**Hand-over after the customer visit: overhead gantry manipulator for long workpieces**

The customer makes long welded parts and moves them between two stations with a hall crane and slings. It is slow, and the load swings. They want a floor-standing overhead gantry manipulator that picks a part up level, carries it sideways and sets it down. We would sell about twenty a year, each adapted to one customer's hall. Middle price class: it must pay for itself against a crane and two men.

**The work**
- Parts up to 5.5 m long, 500 kg with the gripping gear, centre of gravity within 0.5 m of the middle.
- At least 2.5 m sideways at 0.9 m/s, and 0.7 m of lift at 0.25 m/s.
- Set down within 1 mm, time after time.
- Whatever carries the part may sag 5 mm at most under the full load.
- With the lift raised, the moving structure's underside is at least 1.8 m above the floor.

**Gripping gear** comes from another firm. Its feet bolt to upright faces with four M10 screws on 240 by 50 mm, at places spread over at least 5 m. It needs 24 V, two outputs and two inputs at each end.

**The hall**
- Floor space 5.5 by 11 m, clear height 4.7 m with the lift fully up.
- Concrete slab that we may drill, up to 30 mm out of level. Machine mass 6.5 t at most.
- 380 V three-phase. Dry, ordinary workshop dust, two shifts.

**Safety and upkeep**
- The load stays up when the power fails. The customer fences the area.
- An emergency stop within reach at both ends.
- An overrun at full speed must end softly.
- Nobody wants to climb up every week to grease it.
- A failed drive must be replaceable in the hall without dismantling the frame.

# The design

**Where the load goes**

The part is long and light: 500 kg over 5.5 m. It wants holding at two places far apart, so the first question is what spans the length.

One answer is a girder that travels on two end beams, with hoists that carry a gripper frame. The gripper frame has to be long and stiff anyway, so the length is then spanned twice. A girder of 300 mm square tube with 8 mm wall weighs 72 kg/m, so 7 m adds about 500 kg to every start and stop, and it takes headroom.

I leave the girder out. Each end beam gets its own carriage with a vertical mast, and one ladder-shaped frame joins the feet of both masts. The price is that nothing mechanical ties the two drives together except the ladder, so the controller must run them in step and stop them if they skew.

Estimated masses are 370 kg for a carriage, 255 kg for a mast and 465 kg for the ladder. With the load 0.5 m off centre and the masts 6,520 mm apart, one end takes 500 × (0.5 + 500/6,520) = 288 kg. So each lift must be able to carry 255 + 232 + 288 = 775 kg, or 7.6 kN, and each travel drive to move 1,145 kg.

**The ladder and its sag**

Two side tubes, 150 by 200 with 4 mm wall, have I = 3.17 × 10⁷ mm⁴ together. With 4.9 kN in the middle of 6,520 mm they sag F·L³/48EI = 4.3 mm. At 150 mm high they would sag about 8 mm and miss the target. Seven rungs hold the sides 640 mm apart overall.

The saw takes 6,000 mm, so each side is one such length with a short piece butt-welded on at each end. The joints lie 260 mm inside the mast axes, just clear of the masts' seats. Twelve milled pads on the outer faces take the grippers' feet. Slots in the mast feet take up the masts' spacing, and levelling bolts set the ladder.

**End beams, columns and floor**

The masts hang 415 mm inboard of the beam's centre, so the beam is twisted as well as bent. A 300 square tube with 8 mm wall bends 0.6 mm under 11.2 kN at mid-span. An I-section of that size would carry the bending, but in plain torsion it is about a hundred times softer.

The columns stand 4,100 by 7,350 mm apart. Their outriggers and struts point outward, which leaves 6.46 m of free floor between the floor plates. The mast's line still falls inside the floor plate, whose inner edge is 445 mm from the column's centre. Two ties with knee braces join the ends overhead.

Each column stands on ten M24 studs over an anchored floor plate. Four jack bolts can raise it 50 mm, and the lower nuts have 64 mm to go down.

**Travel**

A rack and pinion keeps its stiffness over the whole stroke; a belt of that length would stretch. Module 3 with 20 helical teeth gives 200 mm a turn. A 1.5 kW servo at 3,000 rpm through a 10:1 worm reducer gives 1.0 m/s; 15:1 would give 0.67 and miss.

The peak force is 14.3 N m × 10 × 0.85 / 0.0318 m = 3.8 kN, so 1,145 kg and the rotor, which I allow for as another 180 kg, stop at 2.9 m/s² in about 175 mm. That force acts 72.5 mm outside the reducer's hollow shaft and, with the teeth's radial and axial thrust, bends the 28 mm pinion shaft to about 155 MPa. Its fatigue at the notch of the undercut shoulder has still to be worked out.

Two size 35 rails lie 200 mm apart. The mast's 7.6 kN, 222 mm in front of them, puts about 6.5 kN on each of the two blocks nearer to it and 2 kN on each of the others.

**Lift**

A rope or chain hoist lets the load swing, so the lift is a rigid 200 mm square mast. Four size 30 rails run in eight blocks, inside a cage of two cheeks and a bridge plate. Ground shims fit each cage to its mast.

A 5 kW servo with a 20:1 worm gives 23.9 × 20 × 0.82 / 0.0318 = 12.3 kN rated against 7.6 kN hanging, and 0.3 m/s at 1,800 rpm. I limit the motor to 30 N m, or 15.5 kN at the rack, to spare the teeth.

The pinion's teeth sit 103.5 mm from the reducer's face. Left overhung, they would bend the shaft and spoil the mesh, so a 6309 bearing starts 8 mm behind them.

The load needs 7.6 kN × 0.0318 / 20 = 12 N m at the motor, without counting the worm's friction. The spring-applied brake holds 32 N m.

**Running past the end**

Limit sensors trip 10 mm beyond the stroke and the travel buffers meet at 25 mm. The drive needs 175 mm from full speed, so the buffers must take the rest. One end brings ½ × 1,145 × 1² = 573 J, and the rotor 90 J. Two 340 J buffers take 680 J.

At full squeeze they push with 38 kN. The ladder and load then swing against the mast and put an estimated 80 kN on the lower pair of lift blocks. That is an accident case, after which the blocks and the cage's screws are inspected.

Under the yoke on each mast's head two larger buffers meet an overrun downward; one 340 J buffer under a cheek meets one upward. The mast also rests on the two larger ones while a lift drive is off.

**How it is made**

Twenty machines a year pay for no moulds or press tools. The frame is sawn tube and laser-cut plate, welded. Beams and masts are stress-relieved with their rail pads on, and only then are the seats milled, since welding would pull finished seats out of line. A mast's foot would be in the cutter's way and is welded on afterwards, so the seats must be measured again before the rails go on. The ladder is straightened after welding to 2 mm of upward camber. Chain troughs and sensor brackets are folded sheet; pinion shafts, bearing flanges and end washers are turned. Rails, blocks, racks, reducers, motors, energy chains, pumps and sensors are bought.

**Cables and oil**

Cables plug into a connector plate on each rear column, rise inside it, run inside the beam and cross to the carriage in an energy chain of 150 mm radius. A junction box on each carriage has two capped sockets for the gripper.

Four electric pumps, one for each axis at each end, oil every guide block and a felt pinion on each rack.

**Assembly and service**

Floor plates are anchored first, then columns levelled, beams laid, and ties and braces bolted in. The energy chains are laid, carriages go onto their blocks and masts into their cages, then come drives, pumps and sensors, and the ladder last. Each reducer sits on a plate that slides ±3 mm to set the mesh, and comes off with its pinion.

**Check against the brief**

- Load 500 kg, 0.5 m off centre: met, 7.6 kN against 12.3 kN rated at each lift.
- Part length 5.5 m: met, 6.46 m between floor plates.
- Travel 2.5 m at 0.9 m/s: met, 2.8 m at 1.0 m/s.
- Lift 0.7 m at 0.25 m/s: met, 0.8 m at 0.3 m/s.
- Set-down within 1 mm: to be tested; tooth play, worm play and the pairing of the ends all enter.
- Sag 5 mm: met on paper, to be measured under the load. On free ends the load alone gives 4.3 mm and the ladder's own weight about 2 mm more, and 6.3 mm would miss. The camber takes 2 mm off, which leaves 4.3 mm below level. The masts hold the ends and take off some more; how much is not known.
- Underside 1.8 m: met, 2.0 m with the lift up.
- Gripper places over 5 m: met, outer pads 5.76 m apart between centres.
- Gripper signals: missed at the ladder, as both sockets are on the carriage. No chain follows the mast, so for now the gripper would have to bring its own lead. A small energy chain must be added at each mast, to bring both sockets down to the ladder; its bend and its way past the cage have to be worked out.
- Floor space: met, 4.78 by 9.58 m.
- Height 4.7 m: met, 4.25 m when the upper buffer meets and 4.30 m with it squeezed.
- Mass 6.5 t: the parts add up to about 5.8 t, to be weighed.
- Floor 30 mm out of level: met, the jack bolts raise a column 50 mm.
- Supply 380 V: met by all four motors. The cabinet with their drives, the controller and the safety relay stands apart and is still to be designed.
- Load held without power: met by the brake, 2.6 times the static torque.
- Emergency stops: met, one on each rear column, 1.24 m above the floor.
- Soft end to an overrun: missed with the 340 J buffers. On paper the travel buffers have only 3% of energy in hand, and the cage's screwed joints are not proven for such a stop. A motor that still pushes adds 3.8 kN × 0.044 m = 167 J, which makes 830 J against 680 J, so the 700 J size must take their place. It is 80 mm across and would foul the stop brackets' screws and the carriage's manifold plate, so both must be altered with it; the rail ends and the cage have to be worked out for it. The lift misses too: a motor that still pushes the empty ladder up brings (15.5 − 4.8) kN × 0.044 m = 471 J to one 340 J buffer. Downward, (15.5 + 7.6) kN × 0.056 m = 1.29 kJ leaves little of the 1.4 kJ for the rotor. Both ends of the lift need larger buffers.
- No weekly greasing: to be tested; the pumps oil guides and racks, but how long their 2-litre tanks last is not known yet.
- Dust and two shifts: not shown. The blocks have wipers but the racks lie open; the life of guides, teeth and worms has to be worked out.
- Drive replaced in the hall: met only with the mast on its buffers. How to let down a mast whose drive fails higher up has to be worked out.
- Price: not costed; whether it pays against a crane and two men has to be worked out.

The main weakness is a broken lift drive. There is no separate fall lock, and a drop from the top brings 7.6 kN × 0.84 m = 6.4 kJ to buffers that take 1.4 kJ. Nobody may stand under the ladder, and the fence has to ensure that. Each mast must also get an overspeed catcher that holds its 775 kg without motor, worm or pinion; its grip and the room for it in the cage have to be worked out.

The model that follows has no mast chains, larger buffers or catchers yet. All three, with the sums for the cage and the travel pinion's shaft, hold up its release.

design.py (build123d, millimetres) builds the pieces and their assembly, and ends with product, the parts list, where each made piece names the folder of its shop programs. Its other words: bodies: what moves as one, the first standing still; joins: how the copies of a body hold; joints: a tree, each at 0 in the pose drawn; stops: copies that meet at the end of a range; loops: pins that close a linkage; couples: gears, screws, belts and cables; cables: drawn only; order: each copy with the way it comes from, and how far; show: about six seconds of the product at work; stands: false if it is held, hung or bolted down; mounted: what a wall, door or bench holds; carries: the load of its use; yearly: how many are made in a year; spec: the ratings, loads, sizes and flows of such a product; drives: what moves each axis; tools: tool points with their payload. Part 1 of 4:

FILE: design.py
"""Four-column gantry manipulator: a travel and a lift axis on each end beam, and one ladder between the two masts.

x runs along the end beams, y along the ties, z up; zero is on the floor under the near front column.
The far end is the mirror image of the near end.
"""

from collections import defaultdict
from functools import cache
from math import acos, atan, atan2, cos, degrees, dist, pi, radians, sin, tan
from types import SimpleNamespace

from build123d import *


CUT = Mode.SUBTRACT
ON_END = (Align.CENTER, Align.CENTER, Align.MIN)


def grid(xs, ys):
    return [(x, y) for x in xs for y in ys]


def pair(half, middle=0):
    return (middle - half, middle + half)


def row(count, pitch, middle=0):
    return [middle + (k - (count - 1) / 2) * pitch for k in range(count)]


def on_circle(d, count, first=45):
    return [(d / 2 * cos(radians(first + 360 * k / count)), d / 2 * sin(radians(first + 360 * k / count))) for k in range(count)]


def shifted(points, by):
    return [(x + by[0], y + by[1]) for x, y in points]


def beyond(stroke, by):
    return (stroke[0] - by, stroke[1] + by)


# Screws: clearance holes (ISO 273), counterbores (diameter, depth), heads and nuts
CLEAR = {5: 5.5, 6: 6.6, 8: 9, 10: 11, 12: 13.5, 16: 17.5, 20: 22, 24: 26}
COUNTERBORE = {8: (15, 9), 10: (18, 11), 12: (20, 13)}
CAP_HEAD = {5: (8.5, 4), 6: (10, 5), 8: (13, 6), 10: (16, 8), 12: (18, 10), 16: (24, 14), 20: (30, 17)}  # diameter, key
HEX_HEAD = {10: (16, 6.4), 16: (24, 10), 24: (36, 15)}  # across flats, height
NUT = {10: (16, 5), 18: (24, 4), 20: (30, 18), 24: (36, 21.5)}  # across flats, height
WASHER = {6: (6.4, 12, 1.6), 10: (10.5, 20, 2), 12: (13, 24, 2.5), 16: (17, 30, 3), 20: (21, 37, 3), 24: (25, 44, 4)}  # bore, outside, thickness
LOCK_WASHER = {6: (6.4, 11, 1), 10: (10.5, 18, 1), 16: (17, 26, 1.5)}  # the same, tightened down
DOWEL, DOWEL_L, DOWEL_HOLE = 10, 30, 18
LEAD_IN, VENT = 1, 6  # vents let the hot air out of tubes that are welded shut

# Frame
SPAN_X, SPAN_Y = 4100, 7350
FLOOR_W, FLOOR_L, FLOOR_T, FLOOR_Y, PLATE_R = 680, 1560, 25, -335, 25
ANCHORS = grid(pair(300), row(5, 350, FLOOR_Y))
ANCHOR_H = 60
BASE_W, BASE_L, BASE_T, BASE_Y, BASE_TOP = 550, 1350, 20, -385, 135
STUDS = grid(pair(230), row(5, 305, -360))
STUD_L, STUD_HOLE = 270, 30
JACKS = grid(pair(230), pair(460, -365))
JACK_L = 160
COLUMN, COLUMN_TOP = 300, 2590
COLUMN_WALL = 6
OUTRIGGER, OUTRIGGER_TIP, TUBE_CAP_T = 200, -1045, 6
OUTRIGGER_WALL = 5
STRUT_Y, STRUT_ANGLE = -885, 56
STRUT_L = (-COLUMN / 2 - STRUT_Y) / cos(radians(STRUT_ANGLE))
GUSSET_T, GUSSET_LAND = 12, 15
BASE_GUSSET, HEAD_GUSSET, MAST_GUSSET = (115, 180), (100, 200), (100, 90)  # toe, height
OUTRIGGER_GUSSET_Y, CAP_GUSSET_Y, BEAM_GUSSET_X = -570, 120, 225
CAP_X, CAP_Y, CAP_T = 550, 520, 20
SEAT_X, SEAT_Y, SEAT_T = 480, 510, 20
SEAT_NOTCH = (205, 185)  # lets the carriage run into its buffer
CAP_BOLTS, CAP_JACKS = grid(pair(120), pair(210)), grid(pair(175), pair(210))
CABLE_WAY, CAP_WAY = 80, 100  # through column, seat and beam, and through the cap
BEAM, OVERHANG, BEAM_CAP_T, BEAM_CAP_HOLE = 300, 275, 8, 50
BEAM_WALL = 8
BEAM_Z = COLUMN_TOP + CAP_T + SEAT_T + BEAM / 2
BEAM_TOP = BEAM_Z + BEAM / 2
SIDE_HOLE, BEAM_HOLES, BEAM_HOLE_DROP = 80, pair(965, SPAN_X / 2), 30
PAD_T, FLANGE_T = 20, 15
TIE_W, TIE_H, TIE_Z, TIE_HOLE_Y = 150, 120, 2820, 770
LIGHT_WALL = 4  # ties, braces and ladder
TIE_START = BEAM / 2 + PAD_T + FLANGE_T
SAW_L = 6000  # the longest that the saw takes: ties and ladder sides are lengthened near their ends by butt welds, ground flush
TIE_L = SPAN_Y - 2 * TIE_START
TIE_SPLICE = TIE_L / 2 - SAW_L
TIE_PLATE, TIE_BOLTS = (260, 190), grid(pair(105), pair(70))
BRACE, BRACE_ANGLE, BRACE_Z = 100, 40, 1450
BRACE_PLATE, BRACE_BOLTS = (260, 260), grid(pair(105), pair(105))
BRACE_HOLE = 20  # wide enough for a welded brace's 2 mm
BRACE_TOP = TIE_Z - TIE_H / 2 - PAD_T - FLANGE_T
BRACE_L = (BRACE_TOP - BRACE_Z) / sin(radians(BRACE_ANGLE))
BRACE_Y = TIE_START + BRACE_L * cos(radians(BRACE_ANGLE))

# Profile rails, to the sizes of HGR35 with HGW35CC blocks and HGR30 with HGW30CC
GUIDE_35 = SimpleNamespace(rail_w=34, rail_h=29, height=48, under=7.5, width=100, length=112, body=80, flange=18, holes=grid(pair(31), pair(41)))
GUIDE_30 = SimpleNamespace(rail_w=28, rail_h=26, height=42, under=6, width=90, length=97, body=70, flange=16, holes=grid(pair(26), pair(36)))
RAIL_PITCH, RAIL_SINK, GUIDE_PLAY = 80, 12, 0.05
NIPPLE_D, NIPPLE_L, NIPPLE_DROP = 8, 12, 8  # the oil fitting on a block's end cap
SHOULDER_H, DATUM_PINS = 4, pair(15)  # each rail and rack is pushed against a shoulder, and the leading blocks against two pins each

# Helical racks and pinions, module 3: 10 mm from tooth to tooth along the rack
MODULE, TOOTH_PITCH, PRESSURE_ANGLE, BACKLASH = 3, 10, 20, 0.2
HELIX = degrees(acos(MODULE * pi / TOOTH_PITCH))
FLANK = atan(tan(radians(PRESSURE_ANGLE)) / cos(radians(HELIX)))
RACK_W, RACK_PITCH_H, RACK_HOLE_H, RACK_HOLE_PITCH = 29, 26, 9, 125
RACK_DOWEL, RACK_DOWEL_L = 8, 40  # reamed through rack and pad together at assembly
PINION_TEETH, FELT_TEETH = 20, 16
PINION_R, FELT_R = PINION_TEETH * TOOTH_PITCH / (2 * pi), FELT_TEETH * TOOTH_PITCH / (2 * pi)
PINION_FACE = (-13, 17)  # about the middle of the rack; the flanks are hobbed and hardened but not ground
FELT_W, FELT_AXLE, FELT_FOOT, FELT_PORT = PINION_FACE[1] - PINION_FACE[0], 12, 16, 20
FELT_OFFSET = sum(PINION_FACE) / 2  # from the middle of the rack: each felt runs in its pinion's track and oils all of it

# End stops; rails, racks and chain run on past the buffers' stroke
# A small buffer stands on a bracket at each end of each travel rail. It takes 340 J in 44 mm, at 19 kN
SMALL_BUFFER, BUFFER_STUD, BUFFER_STUD_L, BUFFER_HOLE = 63, 12, 20, 28
STOP_L, STOP_H, STOP_W, STOP_T, STOP_ROOT, STOP_SCREWS = 86, 94, 45, 20, 10, (42, 70)  # the screws, from the heel
STOP_PAD, STOP_SEAT_T, STOP_SHOULDER = (96, 250), 14, 10  # both brackets' heels bear on the pad's shoulder
TRAVEL_STRIKER_D, TRAVEL_STRIKER_T = 56, 15
# The mast comes down on two large buffers. Each takes 700 J in 56 mm, at 31 kN
BUFFER_D, BUFFER_L = 80, 80
STRIKER_D, STRIKER_T, STRIKER_SCREWS, STRIKER_HOLE = 90, 20, pair(20), 21

# Working strokes, and so far beyond them the limit sensors and the buffers
TRAVEL_STROKE, LIFT_STROKE, LIMIT_GAP = (-1350, 1450), (-50, 750), 10
TRAVEL_LIMITS, LIFT_LIMITS = beyond(TRAVEL_STROKE, LIMIT_GAP), beyond(LIFT_STROKE, LIMIT_GAP)
TRAVEL, LIFT = beyond(TRAVEL_STROKE, 25), beyond(LIFT_STROKE, 40)

# Travel axis. On the carriage, u runs along x from the mast's axis and v up from the middle of the beam.
MAST_X = 2110
TRAVEL_RAIL_L, TRAVEL_RAIL_X, TRAVEL_RAILS_V = 3480, SPAN_X / 2, pair(100)  # a block comes off at either end, once the stop bracket is off
RAIL_PAD_L, RACK_PAD_L = 1760, 1750  # the beam's pads are in lengths that the shop's largest table takes
RAIL_PADS_X, RACK_PADS_X, RAIL_PAD_HOLES = row(2, RAIL_PAD_L), row(2, RACK_PAD_L), row(22, RAIL_PITCH)
TRAVEL_RAIL_HOLES = [x + hole for x in RAIL_PADS_X for hole in RAIL_PAD_HOLES]
BEAM_PAD_T, BEAM_BAR_T = 19, 25  # the seats, and the bar that they are milled from after welding
TRAVEL_RAIL_PAD, LIFT_RAIL_PAD, RACK_PAD = (-28, 22), (-22.5, 17.5), pair(17.5)  # edges, from the row of screws
TRAVEL_RACK_L, TRAVEL_RACK_X = 3500, SPAN_X / 2  # like the lift's, a run of matched lengths that is drawn as one
RACK_PAD_DOWELS = row(4, 4 * RACK_HOLE_PITCH)
RAIL_Y = BEAM / 2 + BEAM_PAD_T
PLATE_T = 24  # ground from 25
PLATE_OUT = RAIL_Y + GUIDE_35.height
PLATE_IN = PLATE_OUT + PLATE_T
PLATE_Y = PLATE_OUT + PLATE_T / 2
BUFFER_H = PLATE_Y - BEAM / 2 - STOP_SEAT_T
STRIKERS_U, WING_V = (-440, 220), 150  # the plate's edges that meet the buffers, under wings that pass over the stops
PLATE_OUTLINE = [(-595, WING_V), (STRIKERS_U[0], WING_V), (STRIKERS_U[0], -165), (-400, -165), (-385, -180), (165, -180), (180, -165), (STRIKERS_U[1], -165),
                 (STRIKERS_U[1], WING_V), (330, WING_V), (330, 330), (250, 330), (250, 570), (-250, 570), (-250, 245), (-595, 245)]
TRAVEL_BLOCKS_U = (-280, 85)
TRAVEL_BLOCKS = grid(TRAVEL_BLOCKS_U, TRAVEL_RAILS_V)
TRAVEL_PINION, TRAVEL_PINION_WAY = (-360, -14), 90
TRAVEL_FELT = (TRAVEL_PINION[0] + 26 * TOOTH_PITCH, TRAVEL_PINION[1] + PINION_R - FELT_R)
TRAVEL_FELT_STAND = PLATE_OUT - RAIL_Y - RACK_W / 2 - FELT_OFFSET  # from the plate to the middle of the felt
TRAVEL_RACK_Z = BEAM_Z + TRAVEL_PINION[1] + PINION_R + RACK_PITCH_H  # its back; the teeth point down
TRAVEL_STOPS_X = [MAST_X + u + reach + way * (TRAVEL_STRIKER_T + SMALL_BUFFER + STOP_T) for u, reach, way in zip(STRIKERS_U, TRAVEL, (-1, 1))]  # the brackets' heels

# Lift axis
MAST, MAST_Y, MAST_TOP = 200, 415, 3400
MAST_WALL = 8
MAST_HOLES = row(7, 275, 2420)
MAST_PAD_T, MAST_BAR_T = 14, 20  # the seats, and the bar that they are milled from after welding
LIFT_RAIL_L, LIFT_RAIL_Z, LIFT_RAILS_Y = 1840, 2460, pair(65)
LIFT_RAIL_HOLES = row(23, RAIL_PITCH)
LIFT_BLOCKS_V = (-155, 220)
LIFT_RACK_L, LIFT_RACK_Z, LIFT_RACK_DOWELS = 1880, 2445, row(4, 3 * RACK_HOLE_PITCH)
LIFT_RACK_Y = MAST_Y - MAST / 2 - MAST_PAD_T  # the side that lies on its pad
LIFT_PINION, LIFT_PINION_WAY = (-20, 415), 145
LIFT_FELT = (LIFT_PINION[0] + PINION_R - FELT_R, LIFT_PINION[1] - 11 * TOOTH_PITCH)
LIFT_FELT_STAND = LIFT_RACK_Y - RACK_W / 2 - PLATE_IN - FELT_OFFSET
LIFT_RACK_X = MAST_X + LIFT_PINION[0] + PINION_R + RACK_PITCH_H  # its back
SHIM, SHIM_T = (220, 70), 2.5  # ground from 3 to suit the mast, so that the cage doesn't strain the blocks
CHEEK_U = MAST / 2 + MAST_PAD_T + GUIDE_30.height + SHIM_T + PLATE_T / 2
CHEEK_V, CHEEK_Y, CHEEK_WINDOW = (-220, 286), 560, (170, 200)
CHEEK_SCREWS_V, CHEEK_DOWELS_V, CHEEK_CORNER = (-140, -50, 70, 190), (-95, 130), (30, 55)  # the cut corner is the lower one at the carriage plate
BRIDGE_T, BRIDGE_V, BRIDGE_SCREWS_V, BRIDGE_SLOT = 15, (-160, 286), row(3, 170, 50), (230, 25, -25)  # slot: length, width, v
HEAD, HEAD_T, YOKE_SCREWS = 210, 20, grid(pair(70), pair(60))
YOKE_L, YOKE_W, YOKE_T, YOKE_Z = 382, 200, 25, MAST_TOP + HEAD_T  # its two buffers land on the cheeks' horns
HORN_FOOT, HORN_TOP, HORN_V = 140, 80, YOKE_Z + LIFT[0] - BUFFER_L - STRIKER_T - BEAM_Z
LIFT_LUG, LIFT_LUG_T = (95, 60), 25  # between the rails of the mast's rear flank; it rises to a small buffer under the cheek
LIFT_LUG_TOP = BEAM_Z + CHEEK_V[0] - SMALL_BUFFER - LIFT[1]
FOOT_X, FOOT_Y, FOOT_T, MAST_GUSSET_X = 620, 480, 20, 78
FOOT_BOLTS = [p for p in grid(row(3, 260), row(3, 205)) if p != (0, 0)]
FOOT_JACKS = grid(pair(205), pair(112))
FOOT_SLIDE, FOOT_GUIDE = 10, 18.5  # slots along the ladder take up the masts' spacing, and one guides on a screw's head

# Ladder
LADDER_W, LADDER_L, LADDER_TOP = 640, 7000, 1450
SIDE_W, SIDE_H = 150, 200
SIDE_L = LADDER_L - 2 * TUBE_CAP_T
RUNG_W, RUNG_H = 100, 150
RUNGS = row(7, (LADDER_L - RUNG_W) / 6, SPAN_Y / 2)
LADDER_SEAT_T = 20
MAST_BOTTOM = LADDER_TOP + LADDER_SEAT_T + FOOT_T
TOOL_PAD, TOOL_PAD_T, TOOL_PAD_Z, TOOL_PADS_Y = (290, 100), 11, 1340, (620, 1860, 2880)  # milled from 12; either side of the middle
TOOL_HOLES = grid(pair(120), pair(25))  # for the grippers
PEDESTALS_Y, PEDESTAL_H, PEDESTAL_BASE, PEDESTAL_TOP = (1940, 1840), 490, (600, 540, 20), (440, 400, 25)
PEDESTAL, PEDESTAL_WALL, PEDESTAL_RIB, PEDESTAL_RIBS = 250, 8, (70, 260), pair(50)  # rib: toe, height

# Servo motors, with standard 130 and 180 flanges
TRAVEL_MOTOR = SimpleNamespace(side=130, pilot=110, circle=145, screw=8, flange=12, length=180, cap=(90, 45), shaft=(22, 55), key=(6, 2.5),
                               bearing=(30, 62, 16), rotor=66, stator=(35, 135), brake=None, socket_z=150, socket_way=1,
                               torque=(4.8, 14.3), rpm=3000)
LIFT_MOTOR = SimpleNamespace(side=180, pilot=114.3, circle=200, screw=12, flange=18, length=235, cap=(110, 65), shaft=(35, 65), key=(10, 3),
                             bearing=(40, 80, 18), rotor=98, stator=(42, 142), brake=(165, 200), socket_z=200, socket_way=-1,
                             torque=(23.9, 30), rpm=1800)
MOTOR_SEAM, MOTOR_FLUTE = 1, (6, 2)  # flute: width, depth
SOCKET_Y, SOCKET_STAND, SOCKET_L = pair(22), 20, 35  # angled M23 sockets
PLUG_23, PLUG_12 = (23, 27, 55, 12), (12, 15, 45, 8)  # thread, diameter, length, thread length
RUN, LIP_GRIP = 0.04, 0.9  # running play inside the bought units, and the grip of their shaft seals

# Servo worm reducers, with the mounting sizes of 75 and 130 centre distance
TRAVEL_GEAR = SimpleNamespace(centres=75, ratio=10, efficiency=0.85, near=86, far=119, length=174, width=120, cover=140, cover_t=14, pilot=95, circle=115, screw=8,
                              bore=28, key=(8, 7, 4, 63), worm=20, bearing=(45, 75, 20), seal=(45, 62, 8), worm_bearing=(25, 52, 15),
                              worm_seal=(25, 42, 7), thrust=45, tail=-75, coupling=50, top=175, motor=TRAVEL_MOTOR,
                              collar=40, end_screw=10, end_washer=(42, 6), support=None)
LIFT_GEAR = SimpleNamespace(centres=130, ratio=20, efficiency=0.82, near=147.5, far=187.5, length=292.5, width=170, cover=240, cover_t=18, pilot=180, circle=215, screw=12,
                            bore=45, key=(14, 9, 5.5, 100), worm=35, bearing=(70, 110, 25), seal=(70, 90, 10), worm_bearing=(35, 72, 17),
                            worm_seal=(35, 55, 8), thrust=62, tail=-125, coupling=72, top=180, motor=LIFT_MOTOR,
                            collar=54, end_screw=16, end_washer=(64, 8), support=(45, 100, 25))
PILOT_H, PILOT_PLAY, SHAFT_PLAY = 4, 0.04, 0.02
CLAMP_SEAT, CLAMP_WAY = 8, 12
RELIEF_R, RELIEF, COLLAR_R = 1, 0.3, 0.8  # on a pinion shaft: the round undercut at the shoulder, and the fillet behind the teeth

# The lift pinion runs in a 6309 bearing close behind its teeth, in a flange between the reducer and its adjusting plate
SUPPORT_AT, SUPPORT_GRIP, SUPPORT_FLOAT = 25, 0.01, 1  # from the middle of the rack; the inner ring is pressed on and clamped, the outer floats
NECK_D, NECK_END, NECK_LIP, NECK_FLANGE_T = 125, 20, 88, 15
NECK_PLAY = 0.1  # the reducer's pilot centres the flange, so its neck is an easy fit in the plate
SPACER_D, SPACER_PLAY = 58, 0.1

# Mesh adjusting plates, about the pinion's axis
ADJUSTER_T, ADJUSTER_SLIDE = 19, 6  # ground from 20
TRAVEL_ADJUSTER = SimpleNamespace(x=(-80, 165), half=128, bore=TRAVEL_GEAR.pilot, screws=grid((-20, 145), pair(108)), fixture=grid((-60, 95), pair(108)), screw=10, slant=90)
LIFT_ADJUSTER = SimpleNamespace(x=(-195, 235), half=150, bore=NECK_D, screws=grid((-172, 212), pair(110)), fixture=grid((-172, 212), pair(60)), screw=12, slant=0)
PUSH_W, PUSH_L, PUSH_GAP, PUSH_SCREWS = 60, 20, 8, pair(20)
TRAVEL_PUSH = (TRAVEL_PINION[0] + 60, TRAVEL_PINION[1] - TRAVEL_ADJUSTER.half - PUSH_GAP - PUSH_L / 2)
LIFT_PUSH = (LIFT_PINION[0] + LIFT_ADJUSTER.x[0] - PUSH_GAP - PUSH_L / 2, LIFT_PINION[1])
TRAVEL_REACH = PLATE_IN + ADJUSTER_T - RAIL_Y - RACK_W / 2  # from the middle of the rack to the reducer's face
LIFT_REACH = LIFT_RACK_Y - RACK_W / 2 - PLATE_OUT + ADJUSTER_T + NECK_FLANGE_T

# Shelf over the beam, and what stands on it
SHELF_T, SHELF_Z = 15, 3000
SHELF_TOP, SHELF_V = SHELF_Z + SHELF_T, SHELF_Z + SHELF_T / 2 - BEAM_Z
SHELF_EDGE = -170
SHELF_OUTLINE = [(-610, PLATE_OUT), (-610, 100), (-520, -30), (-400, -30), (-330, SHELF_EDGE), (160, SHELF_EDGE), (160, PLATE_OUT)]
SHELF_SCREWS_U = row(5, 170, -230)
BOX, BOX_U, BOX_Y, BOX_WALL = (160, 95, 180), -530, 167, 3
BOX_SCREWS, BOX_PORTS, BOX_TRUNK_Z = pair(55), grid(pair(20), row(4, 24, 58)), 153  # ports: across, up
TOOL_PORTS = grid(pair(20), [118])  # capped until a gripper is fitted
PUMP_W, PUMP_D, PUMP_TANK, PUMP_LID, PUMP_HEAD, PUMP_BACK = 200, 130, 110, 22, (120, 100, 58), 3
PUMP_SCREWS, PUMP_SOCKET_Z = [(x, 165) for x in pair(80)], 160
PUMP_Z, BRIDGE_PUMP_Z = SHELF_TOP + 18, 2870
MANIFOLD_W, MANIFOLD_H, VALVE_L, INLET_L = 25, 20, 30, 10
TRAVEL_MANIFOLD = SimpleNamespace(valves=row(5, 14), length=110, screws=pair(42))  # a valve for each block, and one for the felt pinion
LIFT_MANIFOLD = SimpleNamespace(valves=row(9, 14), length=166, screws=pair(70))
# The tall manifold plate is the carriage's front end, over both rails
MANIFOLD_PLATE, MANIFOLD_PLATE_T, MANIFOLD_PLATE_AT = (154, 380), 12, (-528, 30)
MANIFOLD_AT, OIL_WINDOW, OIL_WINDOW_AT = (-580, 0), (60, 135), (-495, -20)
STANDOFF, STANDOFF_T, STANDOFF_AT, STANDOFF_SCREWS = (130, 60), 25, (-525, 185), grid(pair(45), [0])  # the front stops run in behind the plate
BRIDGE_MANIFOLD_V, OIL_WAY_V, OIL_LEVELS = -90, 36, row(5, 5)  # the lines lie one above the other

# Energy chain and its trough
CHAIN_W, CHAIN_H, CHAIN_R, CHAIN_SIDE = 130, 55, 150, 6  # it bends as the arm's height sets it, a little wider than its links allow
CHAIN_BEND_LINKS, CHAIN_LOWER_LINKS, CHAIN_UPPER_LINKS, CHAIN_PIN, CHAIN_PLAY = 7, 13, 11, 16, 0.2
CHAIN_SWING, CHAIN_PEG, CHAIN_PEG_R = 31, 8, 18  # pegs in arcs let each link bend one way only
CHAIN_LINKS = CHAIN_LOWER_LINKS + CHAIN_BEND_LINKS + CHAIN_UPPER_LINKS
CHAIN_PITCH = 2 * CHAIN_R * sin(pi / (2 * CHAIN_BEND_LINKS))
CHAIN_X, CHAIN_END_L, CHAIN_END_T, CHAIN_SCREWS = 1600, 100, 5, grid(pair(20, 60), pair(31))
CHAIN_FIXED_X = CHAIN_X + (CHAIN_LOWER_LINKS - CHAIN_UPPER_LINKS) * CHAIN_PITCH
TROUGH_T, TROUGH_W, TROUGH_H, TROUGH_L = 2, 174, 45, 1910
TROUGH_SCREWS, CABLE_EXIT_X = grid(row(4, 600), pair(74)), 1925
TROUGH_HOLE = 7  # ISO 273 coarse for M6, as the screws lie far apart
TROUGH_X = pair(TROUGH_L / 2, SPAN_X / 2)
CHAIN_Z = BEAM_TOP + TROUGH_T + CHAIN_H / 2  # middle of the lower run
ARM_T, ARM_W, ARM_U, ARM_Y, ARM_SCREWS = 6, 200, -450, 110, [(x, -35) for x in pair(70)]
ARM_H = CHAIN_Z + 2 * CHAIN_R - CHAIN_H / 2 - SHELF_TOP

# Inductive sensors, M18 x 1, with their brackets, dogs and post
SHEET_T, SENSOR_D, SENSOR_L, SENSOR_GAP = 5, 18, 55, 4
SETTING = 10  # slots let dogs and flag be set
TRAVEL_SENSORS_U, SENSOR_LANES = row(3, 140, -10), (-202, -242)  # rear limit; origin and front limit
DOG_W, DOG_FOOT, DOG_SCREWS = 100, 2810, grid(pair(28), (12, 40))
FRONT_DOG = SimpleNamespace(x=MAST_X + TRAVEL_SENSORS_U[-1] + TRAVEL_LIMITS[0] - DOG_W / 2, top=2880, reach=110)  # low, under the outer lane
REAR_DOG = SimpleNamespace(x=MAST_X + TRAVEL_SENSORS_U[0] + TRAVEL_LIMITS[1] + DOG_W / 2, top=2895, reach=70)  # high, under the inner lane only
TRAVEL_SENSORS = [(u, y, dog.top + SENSOR_GAP) for u, y, dog in zip(TRAVEL_SENSORS_U, (*SENSOR_LANES, SENSOR_LANES[1]), (REAR_DOG, FRONT_DOG, FRONT_DOG))]
HANGER_W, HANGER_H, HANGER_REACH, HANGER_SCREWS = 50, 108, 92, pair(13)
POST_W, POST_D, POST_U, POST_Z = 80, 45, 280, (BEAM_Z + WING_V, 4070)
POST_SCREWS_V, POST_WAY, POST_WAY_V, POST_HOLE, POST_SENSOR_Y = (175, 300), 36, 245, 25, 26
FLAG_Z, FLAG_TIP, FLAG_STEM, FLAG_SCREWS_Y = (3185, 3285), -168, (-95, -50), (-84, -61)  # from the mast's axis
LIFT_SENSORS_Z = (FLAG_Z[0] + LIFT_LIMITS[0], FLAG_Z[1] + LIFT_LIMITS[1] - 220, FLAG_Z[1] + LIFT_LIMITS[1])  # lower limit, origin, upper limit
LIFT_SENSOR_U = YOKE_L / 2 + SHEET_T + SENSOR_GAP

# Middle lines of the bent pieces, across the bend
TROUGH_LINE = [((TROUGH_T - TROUGH_W) / 2, TROUGH_H), ((TROUGH_T - TROUGH_W) / 2, TROUGH_T / 2), ((TROUGH_W - TROUGH_T) / 2, TROUGH_T / 2), ((TROUGH_W - TROUGH_T) / 2, TROUGH_H)]
POST_LINE = [((SHEET_T - POST_W) / 2, POST_D), ((SHEET_T - POST_W) / 2, SHEET_T / 2), ((POST_W - SHEET_T) / 2, SHEET_T / 2), ((POST_W - SHEET_T) / 2, POST_D)]
ARM_LINE = [(-55, ARM_T / 2), (ARM_T / 2, ARM_T / 2), (ARM_T / 2, ARM_H - ARM_T / 2), (-ARM_Y - CHAIN_W / 2, ARM_H - ARM_T / 2)]
FRONT_DOG_LINE, REAR_DOG_LINE = ([(-SHEET_T / 2, 0), (-SHEET_T / 2, dog.top - DOG_FOOT - SHEET_T / 2), (-dog.reach, dog.top - DOG_FOOT - SHEET_T / 2)] for dog in (FRONT_DOG, REAR_DOG))
HANGER_LINE = [(-SHEET_T / 2, 0), (-SHEET_T / 2, SHEET_T / 2 - HANGER_H), (-HANGER_REACH, SHEET_T / 2 - HANGER_H)]

# Connector plate on each rear column, where the cabinet's cables plug in
PANEL, PANEL_T, PANEL_Z, PANEL_SCREWS = 240, 6, 1300, grid(pair(105), pair(105))
PANEL_WAYS = [(-50, 45), (50, 45), (0, -50)]
CABLE_SIZES, CABLE_GAP = (5, 13, 8, 10, 8, 13), 2  # earth, lift motor, lift encoder, travel motor, travel encoder, signals
CABLE_LANES = [(sum(CABLE_SIZES[:k]) - sum(CABLE_SIZES[k + 1:])) / 2 + middle for k, middle in enumerate(row(len(CABLE_SIZES), CABLE_GAP))]
LIFT_CABLES_U = (-240, -275)  # where the lift's two cables turn toward their motor
PANEL_SOCKETS = sorted(p for way in PANEL_WAYS[:2] for p in shifted(on_circle(44, 3, 90), way))  # the sixth is the stop button's
PANEL_BUTTON = (0, -65)
SOCKET_THREAD, SOCKET_TAIL, BUTTON_D, BUTTON_HOLE, CONTACT_L = 20, 20, 22, 22.5, 45

# Earth terminals, each with its own screw on a spot that is masked from the paint
COLUMN_EARTHS = grid(pair(40), [-160]) + [(0, 1200)]  # from the middle of the connector plate: strap to the plate, main terminal, strap to the beam
PANEL_EARTHS = [(-22, -38), (0, -25), (22, -38)]  # strap from the column; behind the plate, the motors' earth cores and the carriage's lead
BEAM_EARTH_X, SHELF_EARTH = SPAN_X + 230, (-326, CABLE_LANES[0])
LUG_T, LUG_REACH, LUG_H = 1, 12, 12


# ---------------------------------------------------------------- shared features

def holes(d, points):
    """Round holes in the sketch that is open."""
    with Locations(*points):
        Circle(d / 2, mode=CUT)


def bores(d, depth, points, into):
    """Round holes in the part that is open, from the given points along a direction."""
    with Locations(*(Plane(p, z_dir=into) for p in points)):
        Cylinder(d / 2, depth, align=ON_END, mode=CUT)


def bosses(d, height, points, along=(0, 0, 1)):
    with Locations(*(Plane(p, z_dir=along) for p in points)):
        Cylinder(d / 2, height, align=ON_END)


def block(x, y, z, mode=Mode.ADD):
    """A box between two values on each axis, in the part that is open."""
    with Locations(tuple(sum(v) / 2 for v in (x, y, z))):
        Box(*(abs(b - a) for a, b in (x, y, z)), mode=mode)


def half_section(*corners, plane=Plane.XZ):
    """A closed outline of (radius, height) corners, to be revolved."""
    with BuildSketch(plane) as section:
        with BuildLine():
            Polyline(*corners, close=True)
        make_face()
    return section.sketch


def tube(w, h, wall, start, end, start_bevel=0, end_bevel=0):
    """Cold-formed hollow section along z (EN 10219), its ends bevelled about x."""
    with BuildPart() as part:
        with BuildSketch(Plane.XY.offset(start - h * bool(start_bevel))):
            RectangleRounded(w, h, 2 * wall)
            RectangleRounded(w - 2 * wall, h - 2 * wall, wall, mode=CUT)
        extrude(amount=end - start + h * (bool(start_bevel) + bool(end_bevel)))
        for z, bevel, keep in ((start, start_bevel, Keep.TOP), (end, end_bevel, Keep.BOTTOM)):
            if bevel:
                split(bisect_by=Plane((0, 0, z), z_dir=(0, -sin(radians(bevel)), cos(radians(bevel)))), keep=keep)
    return part.part


def plate(size, thickness, radius, *patterns):
    """A rectangular plate on z = 0 with patterns of through holes: (diameter, points)."""
    with BuildPart() as part:
        with BuildSketch():
            RectangleRounded(*size, radius)
            for d, points in patterns:
                holes(d, points)
        extrude(amount=thickness)
    return part.part


def gusset(toe, height):
    with BuildPart() as part:
        with BuildSketch():
            Polygon((GUSSET_LAND, 0), (toe, 0), (toe, GUSSET_LAND), (GUSSET_LAND, height), (0, height), (0, GUSSET_LAND), align=None)
        extrude(amount=GUSSET_T / 2, both=True)
    return part.part


def seat_pad(length, edges, datum, thickness, screws, dowels=()):
    """A flat bar with a seat and a datum shoulder, tapped M8 for a rail or a rack."""
    with BuildPart() as part:
        with BuildSketch():
            with Locations((0, sum(edges) / 2)):
                Rectangle(length, edges[1] - edges[0])
            holes(8, [(x, 0) for x in screws])
            if dowels:
                holes(RACK_DOWEL, [(x, 0) for x in dowels])
        extrude(amount=thickness)
        block(pair(length / 2), (edges[0], -datum), (thickness, thickness + SHOULDER_H))
    return part.part


def bend_radius(thickness):
    return thickness if thickness < 3 else 1.2 * thickness


def folded(line, thickness):
    """The section of a bent sheet in the YZ plane, from its middle line."""
    with BuildSketch(Plane.YZ) as section:
        with BuildLine():
            FilletPolyline(*line, radius=bend_radius(thickness) + thickness / 2)
        trace(line_width=thickness)
    return section.sketch


def helical_teeth(teeth, start, end, backlash):
    """Right-handed involute teeth about z; at z = 0 a tooth points along +x."""
    r = teeth * TOOTH_PITCH / (2 * pi)
    base, tip, root = r * cos(FLANK), r + MODULE, r - 1.25 * MODULE
    involute = lambda a: tan(a) - a
    half = lambda q: (TOOTH_PITCH / 2 - backlash) / (2 * r) + involute(FLANK) - involute(acos(base / q))
    twist = lambda z: z * tan(radians(HELIX)) / r
    polar = lambda q, a: (q * cos(a), q * sin(a))
    radii = [base + (tip - base) * (k / 5) ** 1.5 for k in range(6)]
    with BuildSketch(Plane.XY.offset(start)) as section:
        with BuildLine():
            for k in range(teeth):
                a, step = 2 * pi * k / teeth + twist(start), 2 * pi / teeth
                for side in (-1, 1):
                    Line(polar(root, a + side * half(base)), polar(base, a + side * half(base)))
                    Spline(*(polar(q, a + side * half(q)) for q in radii))
                ThreePointArc(polar(tip, a - half(tip)), polar(tip, a), polar(tip, a + half(tip)))
                ThreePointArc(polar(root, a + half(base)), polar(root, a + step / 2), polar(root, a + step - half(base)))
        make_face()
    return Solid.extrude_linear_with_rotation(section.sketch.face(), (0, 0, start), (0, 0, end - start), degrees(twist(end - start)))


def rack_holes(length):
    return row(length // RACK_HOLE_PITCH, RACK_HOLE_PITCH)


# ---------------------------------------------------------------- feet and columns

@cache
def make_floor_plate():
    return plate((FLOOR_W, FLOOR_L), FLOOR_T, PLATE_R, (24, shifted(STUDS, (0, -FLOOR_Y))), (CLEAR[12], shifted(ANCHORS, (0, -FLOOR_Y))))


@cache
def make_base_plate():
    return plate((BASE_W, BASE_L), BASE_T, PLATE_R, (STUD_HOLE, shifted(STUDS, (0, -BASE_Y))), (24, shifted(JACKS, (0, -BASE_Y))),
                 (SIDE_HOLE, [(0, -BASE_Y)]))  # drain under the column


@cache
def make_front_column():
    return tube(COLUMN, COLUMN, COLUMN_WALL, BASE_TOP, COLUMN_TOP)


@cache
def make_rear_column():
    with BuildPart() as part:
        add(make_front_column())
        bores(CABLE_WAY, COLUMN_WALL, [(COLUMN / 2, y, PANEL_Z + z) for y, z in PANEL_WAYS], (-1, 0, 0))
        bores(6, COLUMN_WALL, [(COLUMN / 2, y, PANEL_Z + z) for y, z in PANEL_SCREWS + COLUMN_EARTHS], (-1, 0, 0))
    return part.part


@cache
def make_outrigger():
    """One vent opens under the strut, and one behind it."""
    under = -STRUT_Y - COLUMN / 2
    with BuildPart() as part:
        add(tube(OUTRIGGER, OUTRIGGER, OUTRIGGER_WALL, 0, -OUTRIGGER_TIP - TUBE_CAP_T - COLUMN / 2))
        bores(VENT, OUTRIGGER_WALL, [(0, OUTRIGGER / 2, z) for z in (under, under / 4)], (0, -1, 0))
    return part.part


@cache
def make_outrigger_cap():
    return plate((OUTRIGGER, OUTRIGGER), TUBE_CAP_T, 2 * OUTRIGGER_WALL)


@cache
def make_strut():
    return tube(OUTRIGGER, OUTRIGGER, OUTRIGGER_WALL, 0, STRUT_L, 90 - STRUT_ANGLE, -STRUT_ANGLE)


@cache
def make_base_gusset():
    return gusset(*BASE_GUSSET)


@cache
def make_head_gusset():
    return gusset(*HEAD_GUSSET)


@cache
def make_column_cap():
    return plate((CAP_X, CAP_Y), CAP_T, 10, (CLEAR[20], CAP_BOLTS), (CAP_WAY, [(0, 0)]))


# ---------------------------------------------------------------- end beams, ties and braces

@cache
def make_near_beam():
    """Along z, with y up and x inboard."""
    top, side = BEAM / 2, BEAM / 2
    trough = [(y, top, middle + x) for middle in TROUGH_X for x, y in TROUGH_SCREWS]
    with BuildPart() as part:
        add(tube(BEAM, BEAM, BEAM_WALL, BEAM_CAP_T - OVERHANG, SPAN_X + OVERHANG - BEAM_CAP_T))
        bores(SIDE_HOLE, BEAM, [(-side, -BEAM_HOLE_DROP, x) for x in BEAM_HOLES], (1, 0, 0))
        bores(CABLE_WAY, BEAM_WALL, [(0, top, CABLE_EXIT_X)], (0, -1, 0))
        bores(CABLE_WAY, BEAM_WALL, [(0, -top, SPAN_X)], (0, 1, 0))
        bores(6, BEAM_WALL, trough + [(y, top, CHAIN_FIXED_X + x) for x, y in CHAIN_SCREWS] + [(0, top, BEAM_EARTH_X)], (0, -1, 0))
        bores(6, BEAM_WALL, [(-side, DOG_FOOT + z - BEAM_Z, dog.x + x) for dog in (FRONT_DOG, REAR_DOG) for x, z in DOG_SCREWS], (1, 0, 0))
    return part.part


@cache
def make_far_beam():
    with BuildPart() as part:
        mirror(make_near_beam(), about=Plane.YZ)
    return part.part


@cache
def make_beam_cap():
    return plate((BEAM, BEAM), BEAM_CAP_T, 2 * BEAM_WALL, (BEAM_CAP_HOLE, [(0, 0)]))


@cache
def make_beam_seat():
    """+x is toward the middle of the beam and +y inboard; it is turned over for the other column."""
    (left, right), (front, back), (x, y) = pair(SEAT_X / 2), pair(SEAT_Y / 2), SEAT_NOTCH
    with BuildPart() as part:
        with BuildSketch() as outline:
            Polygon((left, front), (right, front), (right, y - 20), (x, y), (x, back), (left, back), align=None)
            fillet(outline.vertices(), 5)
            holes(CLEAR[20], CAP_BOLTS)
            holes(16, CAP_JACKS)
            holes(CABLE_WAY, [(0, 0)])
        extrude(amount=SEAT_T / 2, both=True)
    return part.part


@cache
def make_travel_rail_pad():
    return seat_pad(RAIL_PAD_L, TRAVEL_RAIL_PAD, GUIDE_35.rail_w / 2, BEAM_PAD_T, RAIL_PAD_HOLES)


@cache
def make_travel_rack_pad():
    return seat_pad(RACK_PAD_L, RACK_PAD, RACK_HOLE_H, BEAM_PAD_T, rack_holes(RACK_PAD_L), RACK_PAD_DOWELS)


@cache
def make_stop_pad():
    """Across the ends of both rails; +x is toward them."""
    (length, width), heel = STOP_PAD, STOP_SHOULDER - STOP_PAD[0] / 2
    with BuildPart() as part:
        add(plate(STOP_PAD, PAD_T, 3, (12, grid([heel + x for x in STOP_SCREWS], TRAVEL_RAILS_V))))
        block((heel, length / 2), pair(width / 2), (STOP_SEAT_T, PAD_T), CUT)
    return part.part


@cache
def make_tie():
    """From the splice to the near flange; z = 0 is the middle of the span."""
    with BuildPart() as part:
        add(tube(TIE_W, TIE_H, LIGHT_WALL, TIE_SPLICE, TIE_L / 2))
        bores(SIDE_HOLE, TIE_W, [(-TIE_W / 2, 0, z) for z in pair(TIE_HOLE_Y)], (1, 0, 0))
    return part.part


@cache
def make_tie_end():
    return tube(TIE_W, TIE_H, LIGHT_WALL, -TIE_L / 2, TIE_SPLICE)


@cache
def make_tie_pad():
    return plate(TIE_PLATE, PAD_T, 10, (16, TIE_BOLTS))


@cache
def make_tie_flange():
    return plate(TIE_PLATE, FLANGE_T, 10, (CLEAR[16], TIE_BOLTS))


@cache
def make_brace():
    return tube(BRACE, BRACE, LIGHT_WALL, 0, BRACE_L, -BRACE_ANGLE, 90 - BRACE_ANGLE)


@cache
def make_brace_pad():
    return plate(BRACE_PLATE, PAD_T, 10, (16, BRACE_BOLTS))


@cache
def make_brace_flange():
    return plate(BRACE_PLATE, FLANGE_T, 10, (BRACE_HOLE, BRACE_BOLTS + [(0, 0)]))  # the middle hole vents the tube


# ---------------------------------------------------------------- carriage

BLOCK_SCREWS = [p for at in TRAVEL_BLOCKS for p in shifted(GUIDE_35.holes, at)]
SHELF_SCREWS = [(u, SHELF_V) for u in SHELF_SCREWS_U]
CHEEK_SCREWS = grid(pair(CHEEK_U), CHEEK_SCREWS_V)
CHEEK_DOWELS, CHEEK_SLOTS = (grid(pair(CHEEK_U), [v]) for v in CHEEK_DOWELS_V)
DOWEL_SLIDE = 2  # a cheek's upper dowel stands in a slot that points at the lower one
POST_SCREWS = [(POST_U, v) for v in POST_SCREWS_V]
MANIFOLD_FIXING = shifted(STANDOFF_SCREWS, STANDOFF_AT)
PUSH_FIXING = [(TRAVEL_PUSH[0] + u, TRAVEL_PUSH[1]) for u in PUSH_SCREWS] + [(LIFT_PUSH[0], LIFT_PUSH[1] + v) for v in PUSH_SCREWS]
PLATE_PINS = [(u + along, TRAVEL_RAILS_V[1] + (GUIDE_35.width + DOWEL) / 2) for u in TRAVEL_BLOCKS_U for along in DATUM_PINS]  # it hangs by them on the upper blocks


@cache
def make_near_carriage_plate():
    """x is u and y is v; +z faces the beam."""
    with BuildPart() as part:
        with BuildSketch() as outline:
            Polygon(*PLATE_OUTLINE, align=None)
            fillet(outline.vertices(), 15)
            holes(TRAVEL_PINION_WAY, [TRAVEL_PINION])
            holes(LIFT_PINION_WAY, [LIFT_PINION])
            holes(POST_WAY, [(POST_U, POST_WAY_V)])
            holes(12, shifted(LIFT_ADJUSTER.screws, LIFT_PINION))
            holes(10, shifted(TRAVEL_ADJUSTER.screws, TRAVEL_PINION) + [TRAVEL_FELT, LIFT_FELT])
            holes(8, POST_SCREWS + MANIFOLD_FIXING)
            holes(6, PUSH_FIXING)
        extrude(amount=PLATE_T / 2, both=True)
        for side, points in ((-1, CHEEK_DOWELS), (1, PLATE_PINS)):
            bores(DOWEL, DOWEL_HOLE, [(u, v, side * PLATE_T / 2) for u, v in points], (0, 0, -side))
        with BuildSketch(Plane.XY.offset(-PLATE_T / 2)), Locations(*CHEEK_SLOTS):
            SlotCenterToCenter(DOWEL_SLIDE, DOWEL, rotation=90)
        extrude(amount=DOWEL_HOLE, mode=CUT)
        for side, u in zip((-1, 1), STRIKERS_U):
            bores(8, STRIKER_HOLE, [(u, v, 0) for v in TRAVEL_RAILS_V], (-side, 0, 0))
        for side, d, points in ((-1, 10, BLOCK_SCREWS), (-1, 8, SHELF_SCREWS), (1, 12, CHEEK_SCREWS)):
            with Locations(*(Plane((u, v, side * PLATE_T / 2), z_dir=(0, 0, side)) for u, v in points)):
                CounterBoreHole(CLEAR[d] / 2, COUNTERBORE[d][0] / 2, COUNTERBORE[d][1], PLATE_T)
    return part.part


@cache
def make_far_carriage_plate():
    with BuildPart() as part:
        mirror(make_near_carriage_plate(), about=Plane.XY)
    return part.part


CHEEK_BLOCK_SCREWS = [(y + across, v + along) for y in LIFT_RAILS_Y for v in LIFT_BLOCKS_V for along, across in GUIDE_30.holes]
CHEEK_PINS = [(LIFT_RAILS_Y[0] - (GUIDE_30.width + DOWEL) / 2, v + along) for v in LIFT_BLOCKS_V for along in DATUM_PINS]


@cache
def make_cheek():
    """x runs inboard from the mast's axis, y is v. Its horn takes a striker, and its lower edge a buffer."""
    back, front, (low, high) = PLATE_IN - MAST_Y, CHEEK_Y - MAST_Y, CHEEK_V
    with BuildPart() as part:
        with BuildSketch() as outline:
            Polygon((back, low + CHEEK_CORNER[1]), (back + CHEEK_CORNER[0], low), (front, low), (front, high), (HORN_FOOT / 2, high), (HORN_TOP / 2, HORN_V),
                    (-HORN_TOP / 2, HORN_V), (-HORN_FOOT / 2, high), (back, high), align=None)
            fillet(outline.vertices().filter_by(lambda corner: corner.Y == high and abs(corner.X) < HORN_FOOT), 15)
            with Locations((0, sum(LIFT_BLOCKS_V) / 2)):
                RectangleRounded(*CHEEK_WINDOW, 30, mode=CUT)
            holes(CLEAR[10], CHEEK_BLOCK_SCREWS)
            holes(DOWEL, CHEEK_PINS)
        extrude(amount=PLATE_T / 2, both=True)
        bores(8, STRIKER_HOLE, [(y, HORN_V, 0) for y in STRIKER_SCREWS], (0, -1, 0))
        bores(BUFFER_STUD, BUFFER_HOLE, [(0, low, 0)], (0, 1, 0))
        bores(12, 32, [(back, v, 0) for v in CHEEK_SCREWS_V], (1, 0, 0))
        bores(DOWEL, DOWEL_HOLE, [(back, v, 0) for v in CHEEK_DOWELS_V], (1, 0, 0))
        bores(10, 22, [(front, v, 0) for v in BRIDGE_SCREWS_V], (-1, 0, 0))
    return part.part


@cache
def make_block_shim():
    """Lies between a cheek and two lift blocks."""
    return plate(SHIM, SHIM_T, 3, (CLEAR[10], [(y + across, along) for y in LIFT_RAILS_Y for along, across in GUIDE_30.holes]))


@cache
def make_bridge():
    """Closes the cage round the mast. x is u and y is v."""
    with BuildPart() as part:
        with BuildSketch():
            with Locations((0, sum(BRIDGE_V) / 2)):
                RectangleRounded(2 * CHEEK_U + PLATE_T, BRIDGE_V[1] - BRIDGE_V[0], 5)
            with Locations((0, BRIDGE_SLOT[2])):
                SlotOverall(*BRIDGE_SLOT[:2], mode=CUT)
            holes(CLEAR[10], grid(pair(CHEEK_U), BRIDGE_SCREWS_V))
            holes(6, shifted(PUMP_SCREWS, (0, BRIDGE_PUMP_Z - BEAM_Z)))
            holes(5, [(u, BRIDGE_MANIFOLD_V) for u in LIFT_MANIFOLD.screws])
        extrude(amount=BRIDGE_T)
    return part.part


@cache
def make_shelf():
    """x is u, and y is the machine's."""
    with BuildPart() as part:
        with BuildSketch() as outline:
            Polygon(*SHELF_OUTLINE, align=None)
            fillet(outline.vertices().filter_by(lambda corner: corner.Y < PLATE_OUT), 15)
            holes(8, shifted(ARM_SCREWS, (ARM_U, ARM_Y)))
            holes(CLEAR[6], [(BOX_U + u, BOX_Y) for u in BOX_SCREWS])
            holes(6, [SHELF_EARTH])
        extrude(amount=SHELF_T / 2, both=True)
        bores(8, 21, [(u, PLATE_OUT, 0) for u in SHELF_SCREWS_U], (0, -1, 0))
        bores(6, 14, [(u + du, SHELF_EDGE, 0) for u in TRAVEL_SENSORS_U for du in HANGER_SCREWS], (0, 1, 0))
    return part.part


def adjuster(size, gear):
    """Carries a reducer on its +z face, and slides in its slots to set the mesh."""
    with BuildPart() as part:
        with BuildSketch():
            with Locations((sum(size.x) / 2, 0)):
                RectangleRounded(size.x[1] - size.x[0], 2 * size.half, 10)
            Circle((size.bore + PILOT_PLAY) / 2, mode=CUT)
            holes(6, size.fixture)  # they hold it on the mill, and jack it off the carriage
            with Locations(*size.screws):
                SlotCenterToCenter(ADJUSTER_SLIDE, CLEAR[size.screw], rotation=size.slant, mode=CUT)
        extrude(amount=ADJUSTER_T)
        chamfer([e for e in part.edges().filter_by(GeomType.CIRCLE).group_by(Axis.Z)[-1] if e.radius > size.bore / 2], LEAD_IN / 2)
        with Locations(*(Plane((x, y, 0), z_dir=(0, 0, -1)) for x, y in on_circle(gear.circle, 4))):
            CounterBoreHole(CLEAR[gear.screw] / 2, COUNTERBORE[gear.screw][0] / 2, COUNTERBORE[gear.screw][1], ADJUSTER_T)
    return part.part


@cache
def make_travel_adjuster():
    return adjuster(TRAVEL_ADJUSTER, TRAVEL_GEAR)


@cache
def make_lift_adjuster():
    return adjuster(LIFT_ADJUSTER, LIFT_GEAR)


@cache
def make_push_block():
    with BuildPart() as part:
        Box(PUSH_L, PUSH_W, PUSH_L, align=ON_END)
        bores(CLEAR[6], PUSH_L, [(0, y, 0) for y in PUSH_SCREWS], (0, 0, 1))
        bores(10, PUSH_L, [(-PUSH_L / 2, 0, PUSH_L / 2)], (1, 0, 0))
    return part.part

@cache
def make_stop_bracket():
    """An angle with its foot along +x and its upright along +y; the buffer lies over the foot."""
    (heel, toe), (sole, top) = pair(STOP_L / 2), pair(STOP_H / 2)
    root = (heel + STOP_T, sole + STOP_T)
    with BuildPart() as part:
        with BuildSketch() as outline:
            Polygon((heel, sole), (toe, sole), (toe, root[1]), root, (root[0], top), (heel, top), align=None)
            fillet(outline.vertices().sort_by_distance(root)[0], STOP_ROOT)
        extrude(amount=STOP_W)
        bores(CLEAR[12], STOP_T, [(heel + x, sole, STOP_W / 2) for x in STOP_SCREWS], (0, 1, 0))
        bores(BUFFER_STUD, STOP_T, [(heel, sole + BUFFER_H, STOP_W / 2)], (1, 0, 0))
    return part.part


def striker(d, thickness, screws):
    """Lies on the edge of a plate, which takes the buffer's thrust squarely."""
    with BuildPart() as part:
        Cylinder(d / 2, thickness, align=ON_END)
        with Locations(*((x, 0, thickness) for x in screws)):
            CounterBoreHole(CLEAR[8] / 2, COUNTERBORE[8][0] / 2, COUNTERBORE[8][1], thickness)
    return part.part


@cache
def make_striker():
    return striker(STRIKER_D, STRIKER_T, STRIKER_SCREWS)


@cache
def make_travel_striker():
    return striker(TRAVEL_STRIKER_D, TRAVEL_STRIKER_T, [0])


def shaft_sizes(gear, reach):
    """Along a pinion shaft: its shoulder, its end, the middle of its key, and the depth of the hole for the end screw."""
    hollow = reach - PILOT_H
    return SUPPORT_AT if gear.support else hollow, hollow + gear.width + 2 * PILOT_H - 2, reach + gear.width / 2, 2.5 * gear.end_screw


def pinion_shaft(gear, reach):
    """Teeth about z = 0, and a keyed journal for the reducer's hollow shaft."""
    shoulder, end, middle, tapped = shaft_sizes(gear, reach)
    r, collar, back = (gear.bore - SHAFT_PLAY) / 2, gear.collar / 2, PINION_FACE[1]
    key_w, _, key_depth, key_l = gear.key
    seat = (gear.support[0] + SUPPORT_GRIP) / 2 if gear.support else r
    step = [(seat, shoulder + gear.support[2]), (r, shoulder + gear.support[2])] if gear.support else []
    with BuildPart() as part:
        add(helical_teeth(PINION_TEETH, *PINION_FACE, BACKLASH))
        with BuildSketch(Plane.XZ):
            Polygon((0, back), (collar + COLLAR_R, back), (collar, back + COLLAR_R), (collar, shoulder - LEAD_IN / 2), (collar - LEAD_IN / 2, shoulder),
                    (r - RELIEF + RELIEF_R, shoulder), (seat, shoulder + RELIEF_R), *step, (r, end - LEAD_IN), (r - LEAD_IN, end), (0, end), align=None)
            holes(2 * COLLAR_R, [(collar + COLLAR_R, back + COLLAR_R)])
            holes(2 * RELIEF_R, [(r - RELIEF + RELIEF_R, shoulder + RELIEF_R)])
        revolve(axis=Axis.Z)
        with BuildSketch(Plane.YZ.offset(gear.bore / 2 - key_depth)):
            with Locations((0, middle)):
                SlotOverall(key_l, key_w, rotation=90)
        extrude(amount=key_depth, mode=CUT)
        bores(gear.end_screw, tapped, [(0, 0, end)], (0, 0, -1))
    return part.part


@cache
def make_travel_pinion():
    return pinion_shaft(TRAVEL_GEAR, TRAVEL_REACH)


@cache
def make_lift_pinion():
    return pinion_shaft(LIFT_GEAR, LIFT_REACH)


SUPPORT_END = SUPPORT_AT + LIFT_GEAR.support[2]


@cache
def make_bearing_flange():
    """z is the pinion's. The recess for the reducer's pilot and the bearing's seat are bored in one chucking."""
    seat, recess, rim, neck = LIFT_GEAR.support[1] / 2, (LIFT_GEAR.pilot + PILOT_PLAY) / 2, LIFT_GEAR.cover / 2, (NECK_D - NECK_PLAY) / 2
    lip, floor, under, face = SUPPORT_AT - SUPPORT_FLOAT, LIFT_REACH - PILOT_H - 1, LIFT_REACH - NECK_FLANGE_T, LIFT_REACH
    with BuildPart() as part:
        revolve(half_section((NECK_LIP / 2, NECK_END), (neck - LEAD_IN, NECK_END), (neck, NECK_END + LEAD_IN), (neck, under), (rim, under), (rim, face),
                             (recess + LEAD_IN / 2, face), (recess, face - LEAD_IN / 2), (recess, floor), (seat + LEAD_IN, floor),
                             (seat + LEAD_IN, SUPPORT_END + 5), (seat, SUPPORT_END + 2), (seat, lip), (NECK_LIP / 2, lip)), Axis.Z)
        bores(CLEAR[LIFT_GEAR.screw], NECK_FLANGE_T, [(x, y, face) for x, y in on_circle(LIFT_GEAR.circle, 4)], (0, 0, -1))
    return part.part


SPACER_L = LIFT_REACH - PILOT_H - SUPPORT_END


@cache
def make_bearing_spacer():
    """Between the bearing's inner ring and the reducer's hollow shaft."""
    a, b = (LIFT_GEAR.bore + SPACER_PLAY) / 2, SPACER_D / 2
    with BuildPart() as part:
        revolve(half_section((a + LEAD_IN / 2, 0), (b, 0), (b, SPACER_L), (a + LEAD_IN / 2, SPACER_L), (a, SPACER_L - LEAD_IN / 2), (a, LEAD_IN / 2)), Axis.Z)
    return part.part


def end_washer(gear):
    (d, t), bore = gear.end_washer, CLEAR[gear.end_screw] / 2
    with BuildPart() as part:
        revolve(half_section((bore, 0), (d / 2, 0), (d / 2, t - LEAD_IN), (d / 2 - LEAD_IN, t), (bore, t)), Axis.Z)
    return part.part


@cache
def make_travel_end_washer():
    return end_washer(TRAVEL_GEAR)


@cache
def make_lift_end_washer():
    return end_washer(LIFT_GEAR)


@cache
def make_manifold_plate():
    """x is u and y is v. The oil lines pass through its window to the back of the carriage."""
    with BuildPart() as part:
        with BuildSketch():
            with Locations(MANIFOLD_PLATE_AT):
                RectangleRounded(*MANIFOLD_PLATE, 6)
            with Locations(OIL_WINDOW_AT):
                RectangleRounded(*OIL_WINDOW, 10, mode=CUT)
            holes(CLEAR[8], MANIFOLD_FIXING)
            holes(5, shifted(grid([0], TRAVEL_MANIFOLD.screws), MANIFOLD_AT))
        extrude(amount=MANIFOLD_PLATE_T / 2, both=True)
    return part.part


@cache
def make_standoff():
    return plate(STANDOFF, STANDOFF_T, 6, (CLEAR[8], STANDOFF_SCREWS))


# ---------------------------------------------------------------- masts and ladder

@cache
def make_mast():
    with BuildPart() as part:
        add(tube(MAST, MAST, MAST_WALL, MAST_BOTTOM, MAST_TOP))
        bores(SIDE_HOLE, MAST_WALL, [(0, MAST / 2, z) for z in MAST_HOLES], (0, -1, 0))
    return part.part


@cache
def make_mast_foot():
    with BuildPart() as part:
        with BuildSketch():
            RectangleRounded(FOOT_X, FOOT_Y, 10)
            holes(24, FOOT_JACKS)
            for width, points in ((CLEAR[16], FOOT_BOLTS), (FOOT_GUIDE, [(0, 0)])):
                with Locations(*points):
                    SlotCenterToCenter(FOOT_SLIDE, width, rotation=90, mode=CUT)
        extrude(amount=FOOT_T)
    return part.part


@cache
def make_mast_head():
    return plate((HEAD, HEAD), HEAD_T, 10, (16, YOKE_SCREWS), (20, [(0, 0)]))  # the middle hole takes a lifting eye


@cache
def make_buffer_yoke():
    """Hangs a buffer over each cheek and the flag from its +x edge; it comes off to let the lift blocks onto their rails."""
    with BuildPart() as part:
        with BuildSketch():
            RectangleRounded(YOKE_L, YOKE_W, 5)
            SlotCenterToCenter(2 * CHEEK_U, BUFFER_D)
            holes(CLEAR[16], YOKE_SCREWS)
            holes(BUFFER_STUD, grid(pair(CHEEK_U), [0]))
        extrude(amount=YOKE_T / 2, both=True)
        bores(6, 16, [(YOKE_L / 2, y, 0) for y in FLAG_SCREWS_Y], (-1, 0, 0))
    return part.part


@cache
def make_lift_lug():
    return plate(LIFT_LUG, LIFT_LUG_T, 3)


@cache
def make_mast_gusset():
    return gusset(*MAST_GUSSET)


@cache
def make_lift_rail_pad():
    return seat_pad(LIFT_RAIL_L, LIFT_RAIL_PAD, GUIDE_30.rail_w / 2, MAST_PAD_T, LIFT_RAIL_HOLES)


@cache
def make_lift_rack_pad():
    return seat_pad(LIFT_RACK_L, RACK_PAD, RACK_HOLE_H, MAST_PAD_T, rack_holes(LIFT_RACK_L), LIFT_RACK_DOWELS)


@cache
def make_ladder_side():
    """One length over the whole span between the masts' seats."""
    return tube(SIDE_W, SIDE_H, LIGHT_WALL, *pair(SAW_L / 2))


@cache
def make_ladder_end():
    """Carries a side on under a mast's seat."""
    with BuildPart() as part:
        add(tube(SIDE_W, SIDE_H, LIGHT_WALL, SAW_L / 2, SIDE_L / 2))
        bores(VENT, LIGHT_WALL, [(0, -SIDE_H / 2, SIDE_L / 2 - SIDE_W)], (0, 1, 0))
    return part.part


@cache
def make_ladder_cap():
    return plate((SIDE_W, SIDE_H), TUBE_CAP_T, 2 * LIGHT_WALL)


@cache
def make_rung():
    with BuildPart() as part:
        add(tube(RUNG_W, RUNG_H, LIGHT_WALL, SIDE_W - LADDER_W / 2, LADDER_W / 2 - SIDE_W))
        bores(VENT, LIGHT_WALL, [(0, -RUNG_H / 2, 0)], (0, 1, 0))
    return part.part


@cache
def make_ladder_seat():
    return plate((FOOT_X, FOOT_Y), LADDER_SEAT_T, 10, (16, FOOT_BOLTS), (12, [(0, 0)]))


@cache
def make_tool_pad():
    return plate(TOOL_PAD, TOOL_PAD_T, 5, (10, TOOL_HOLES))
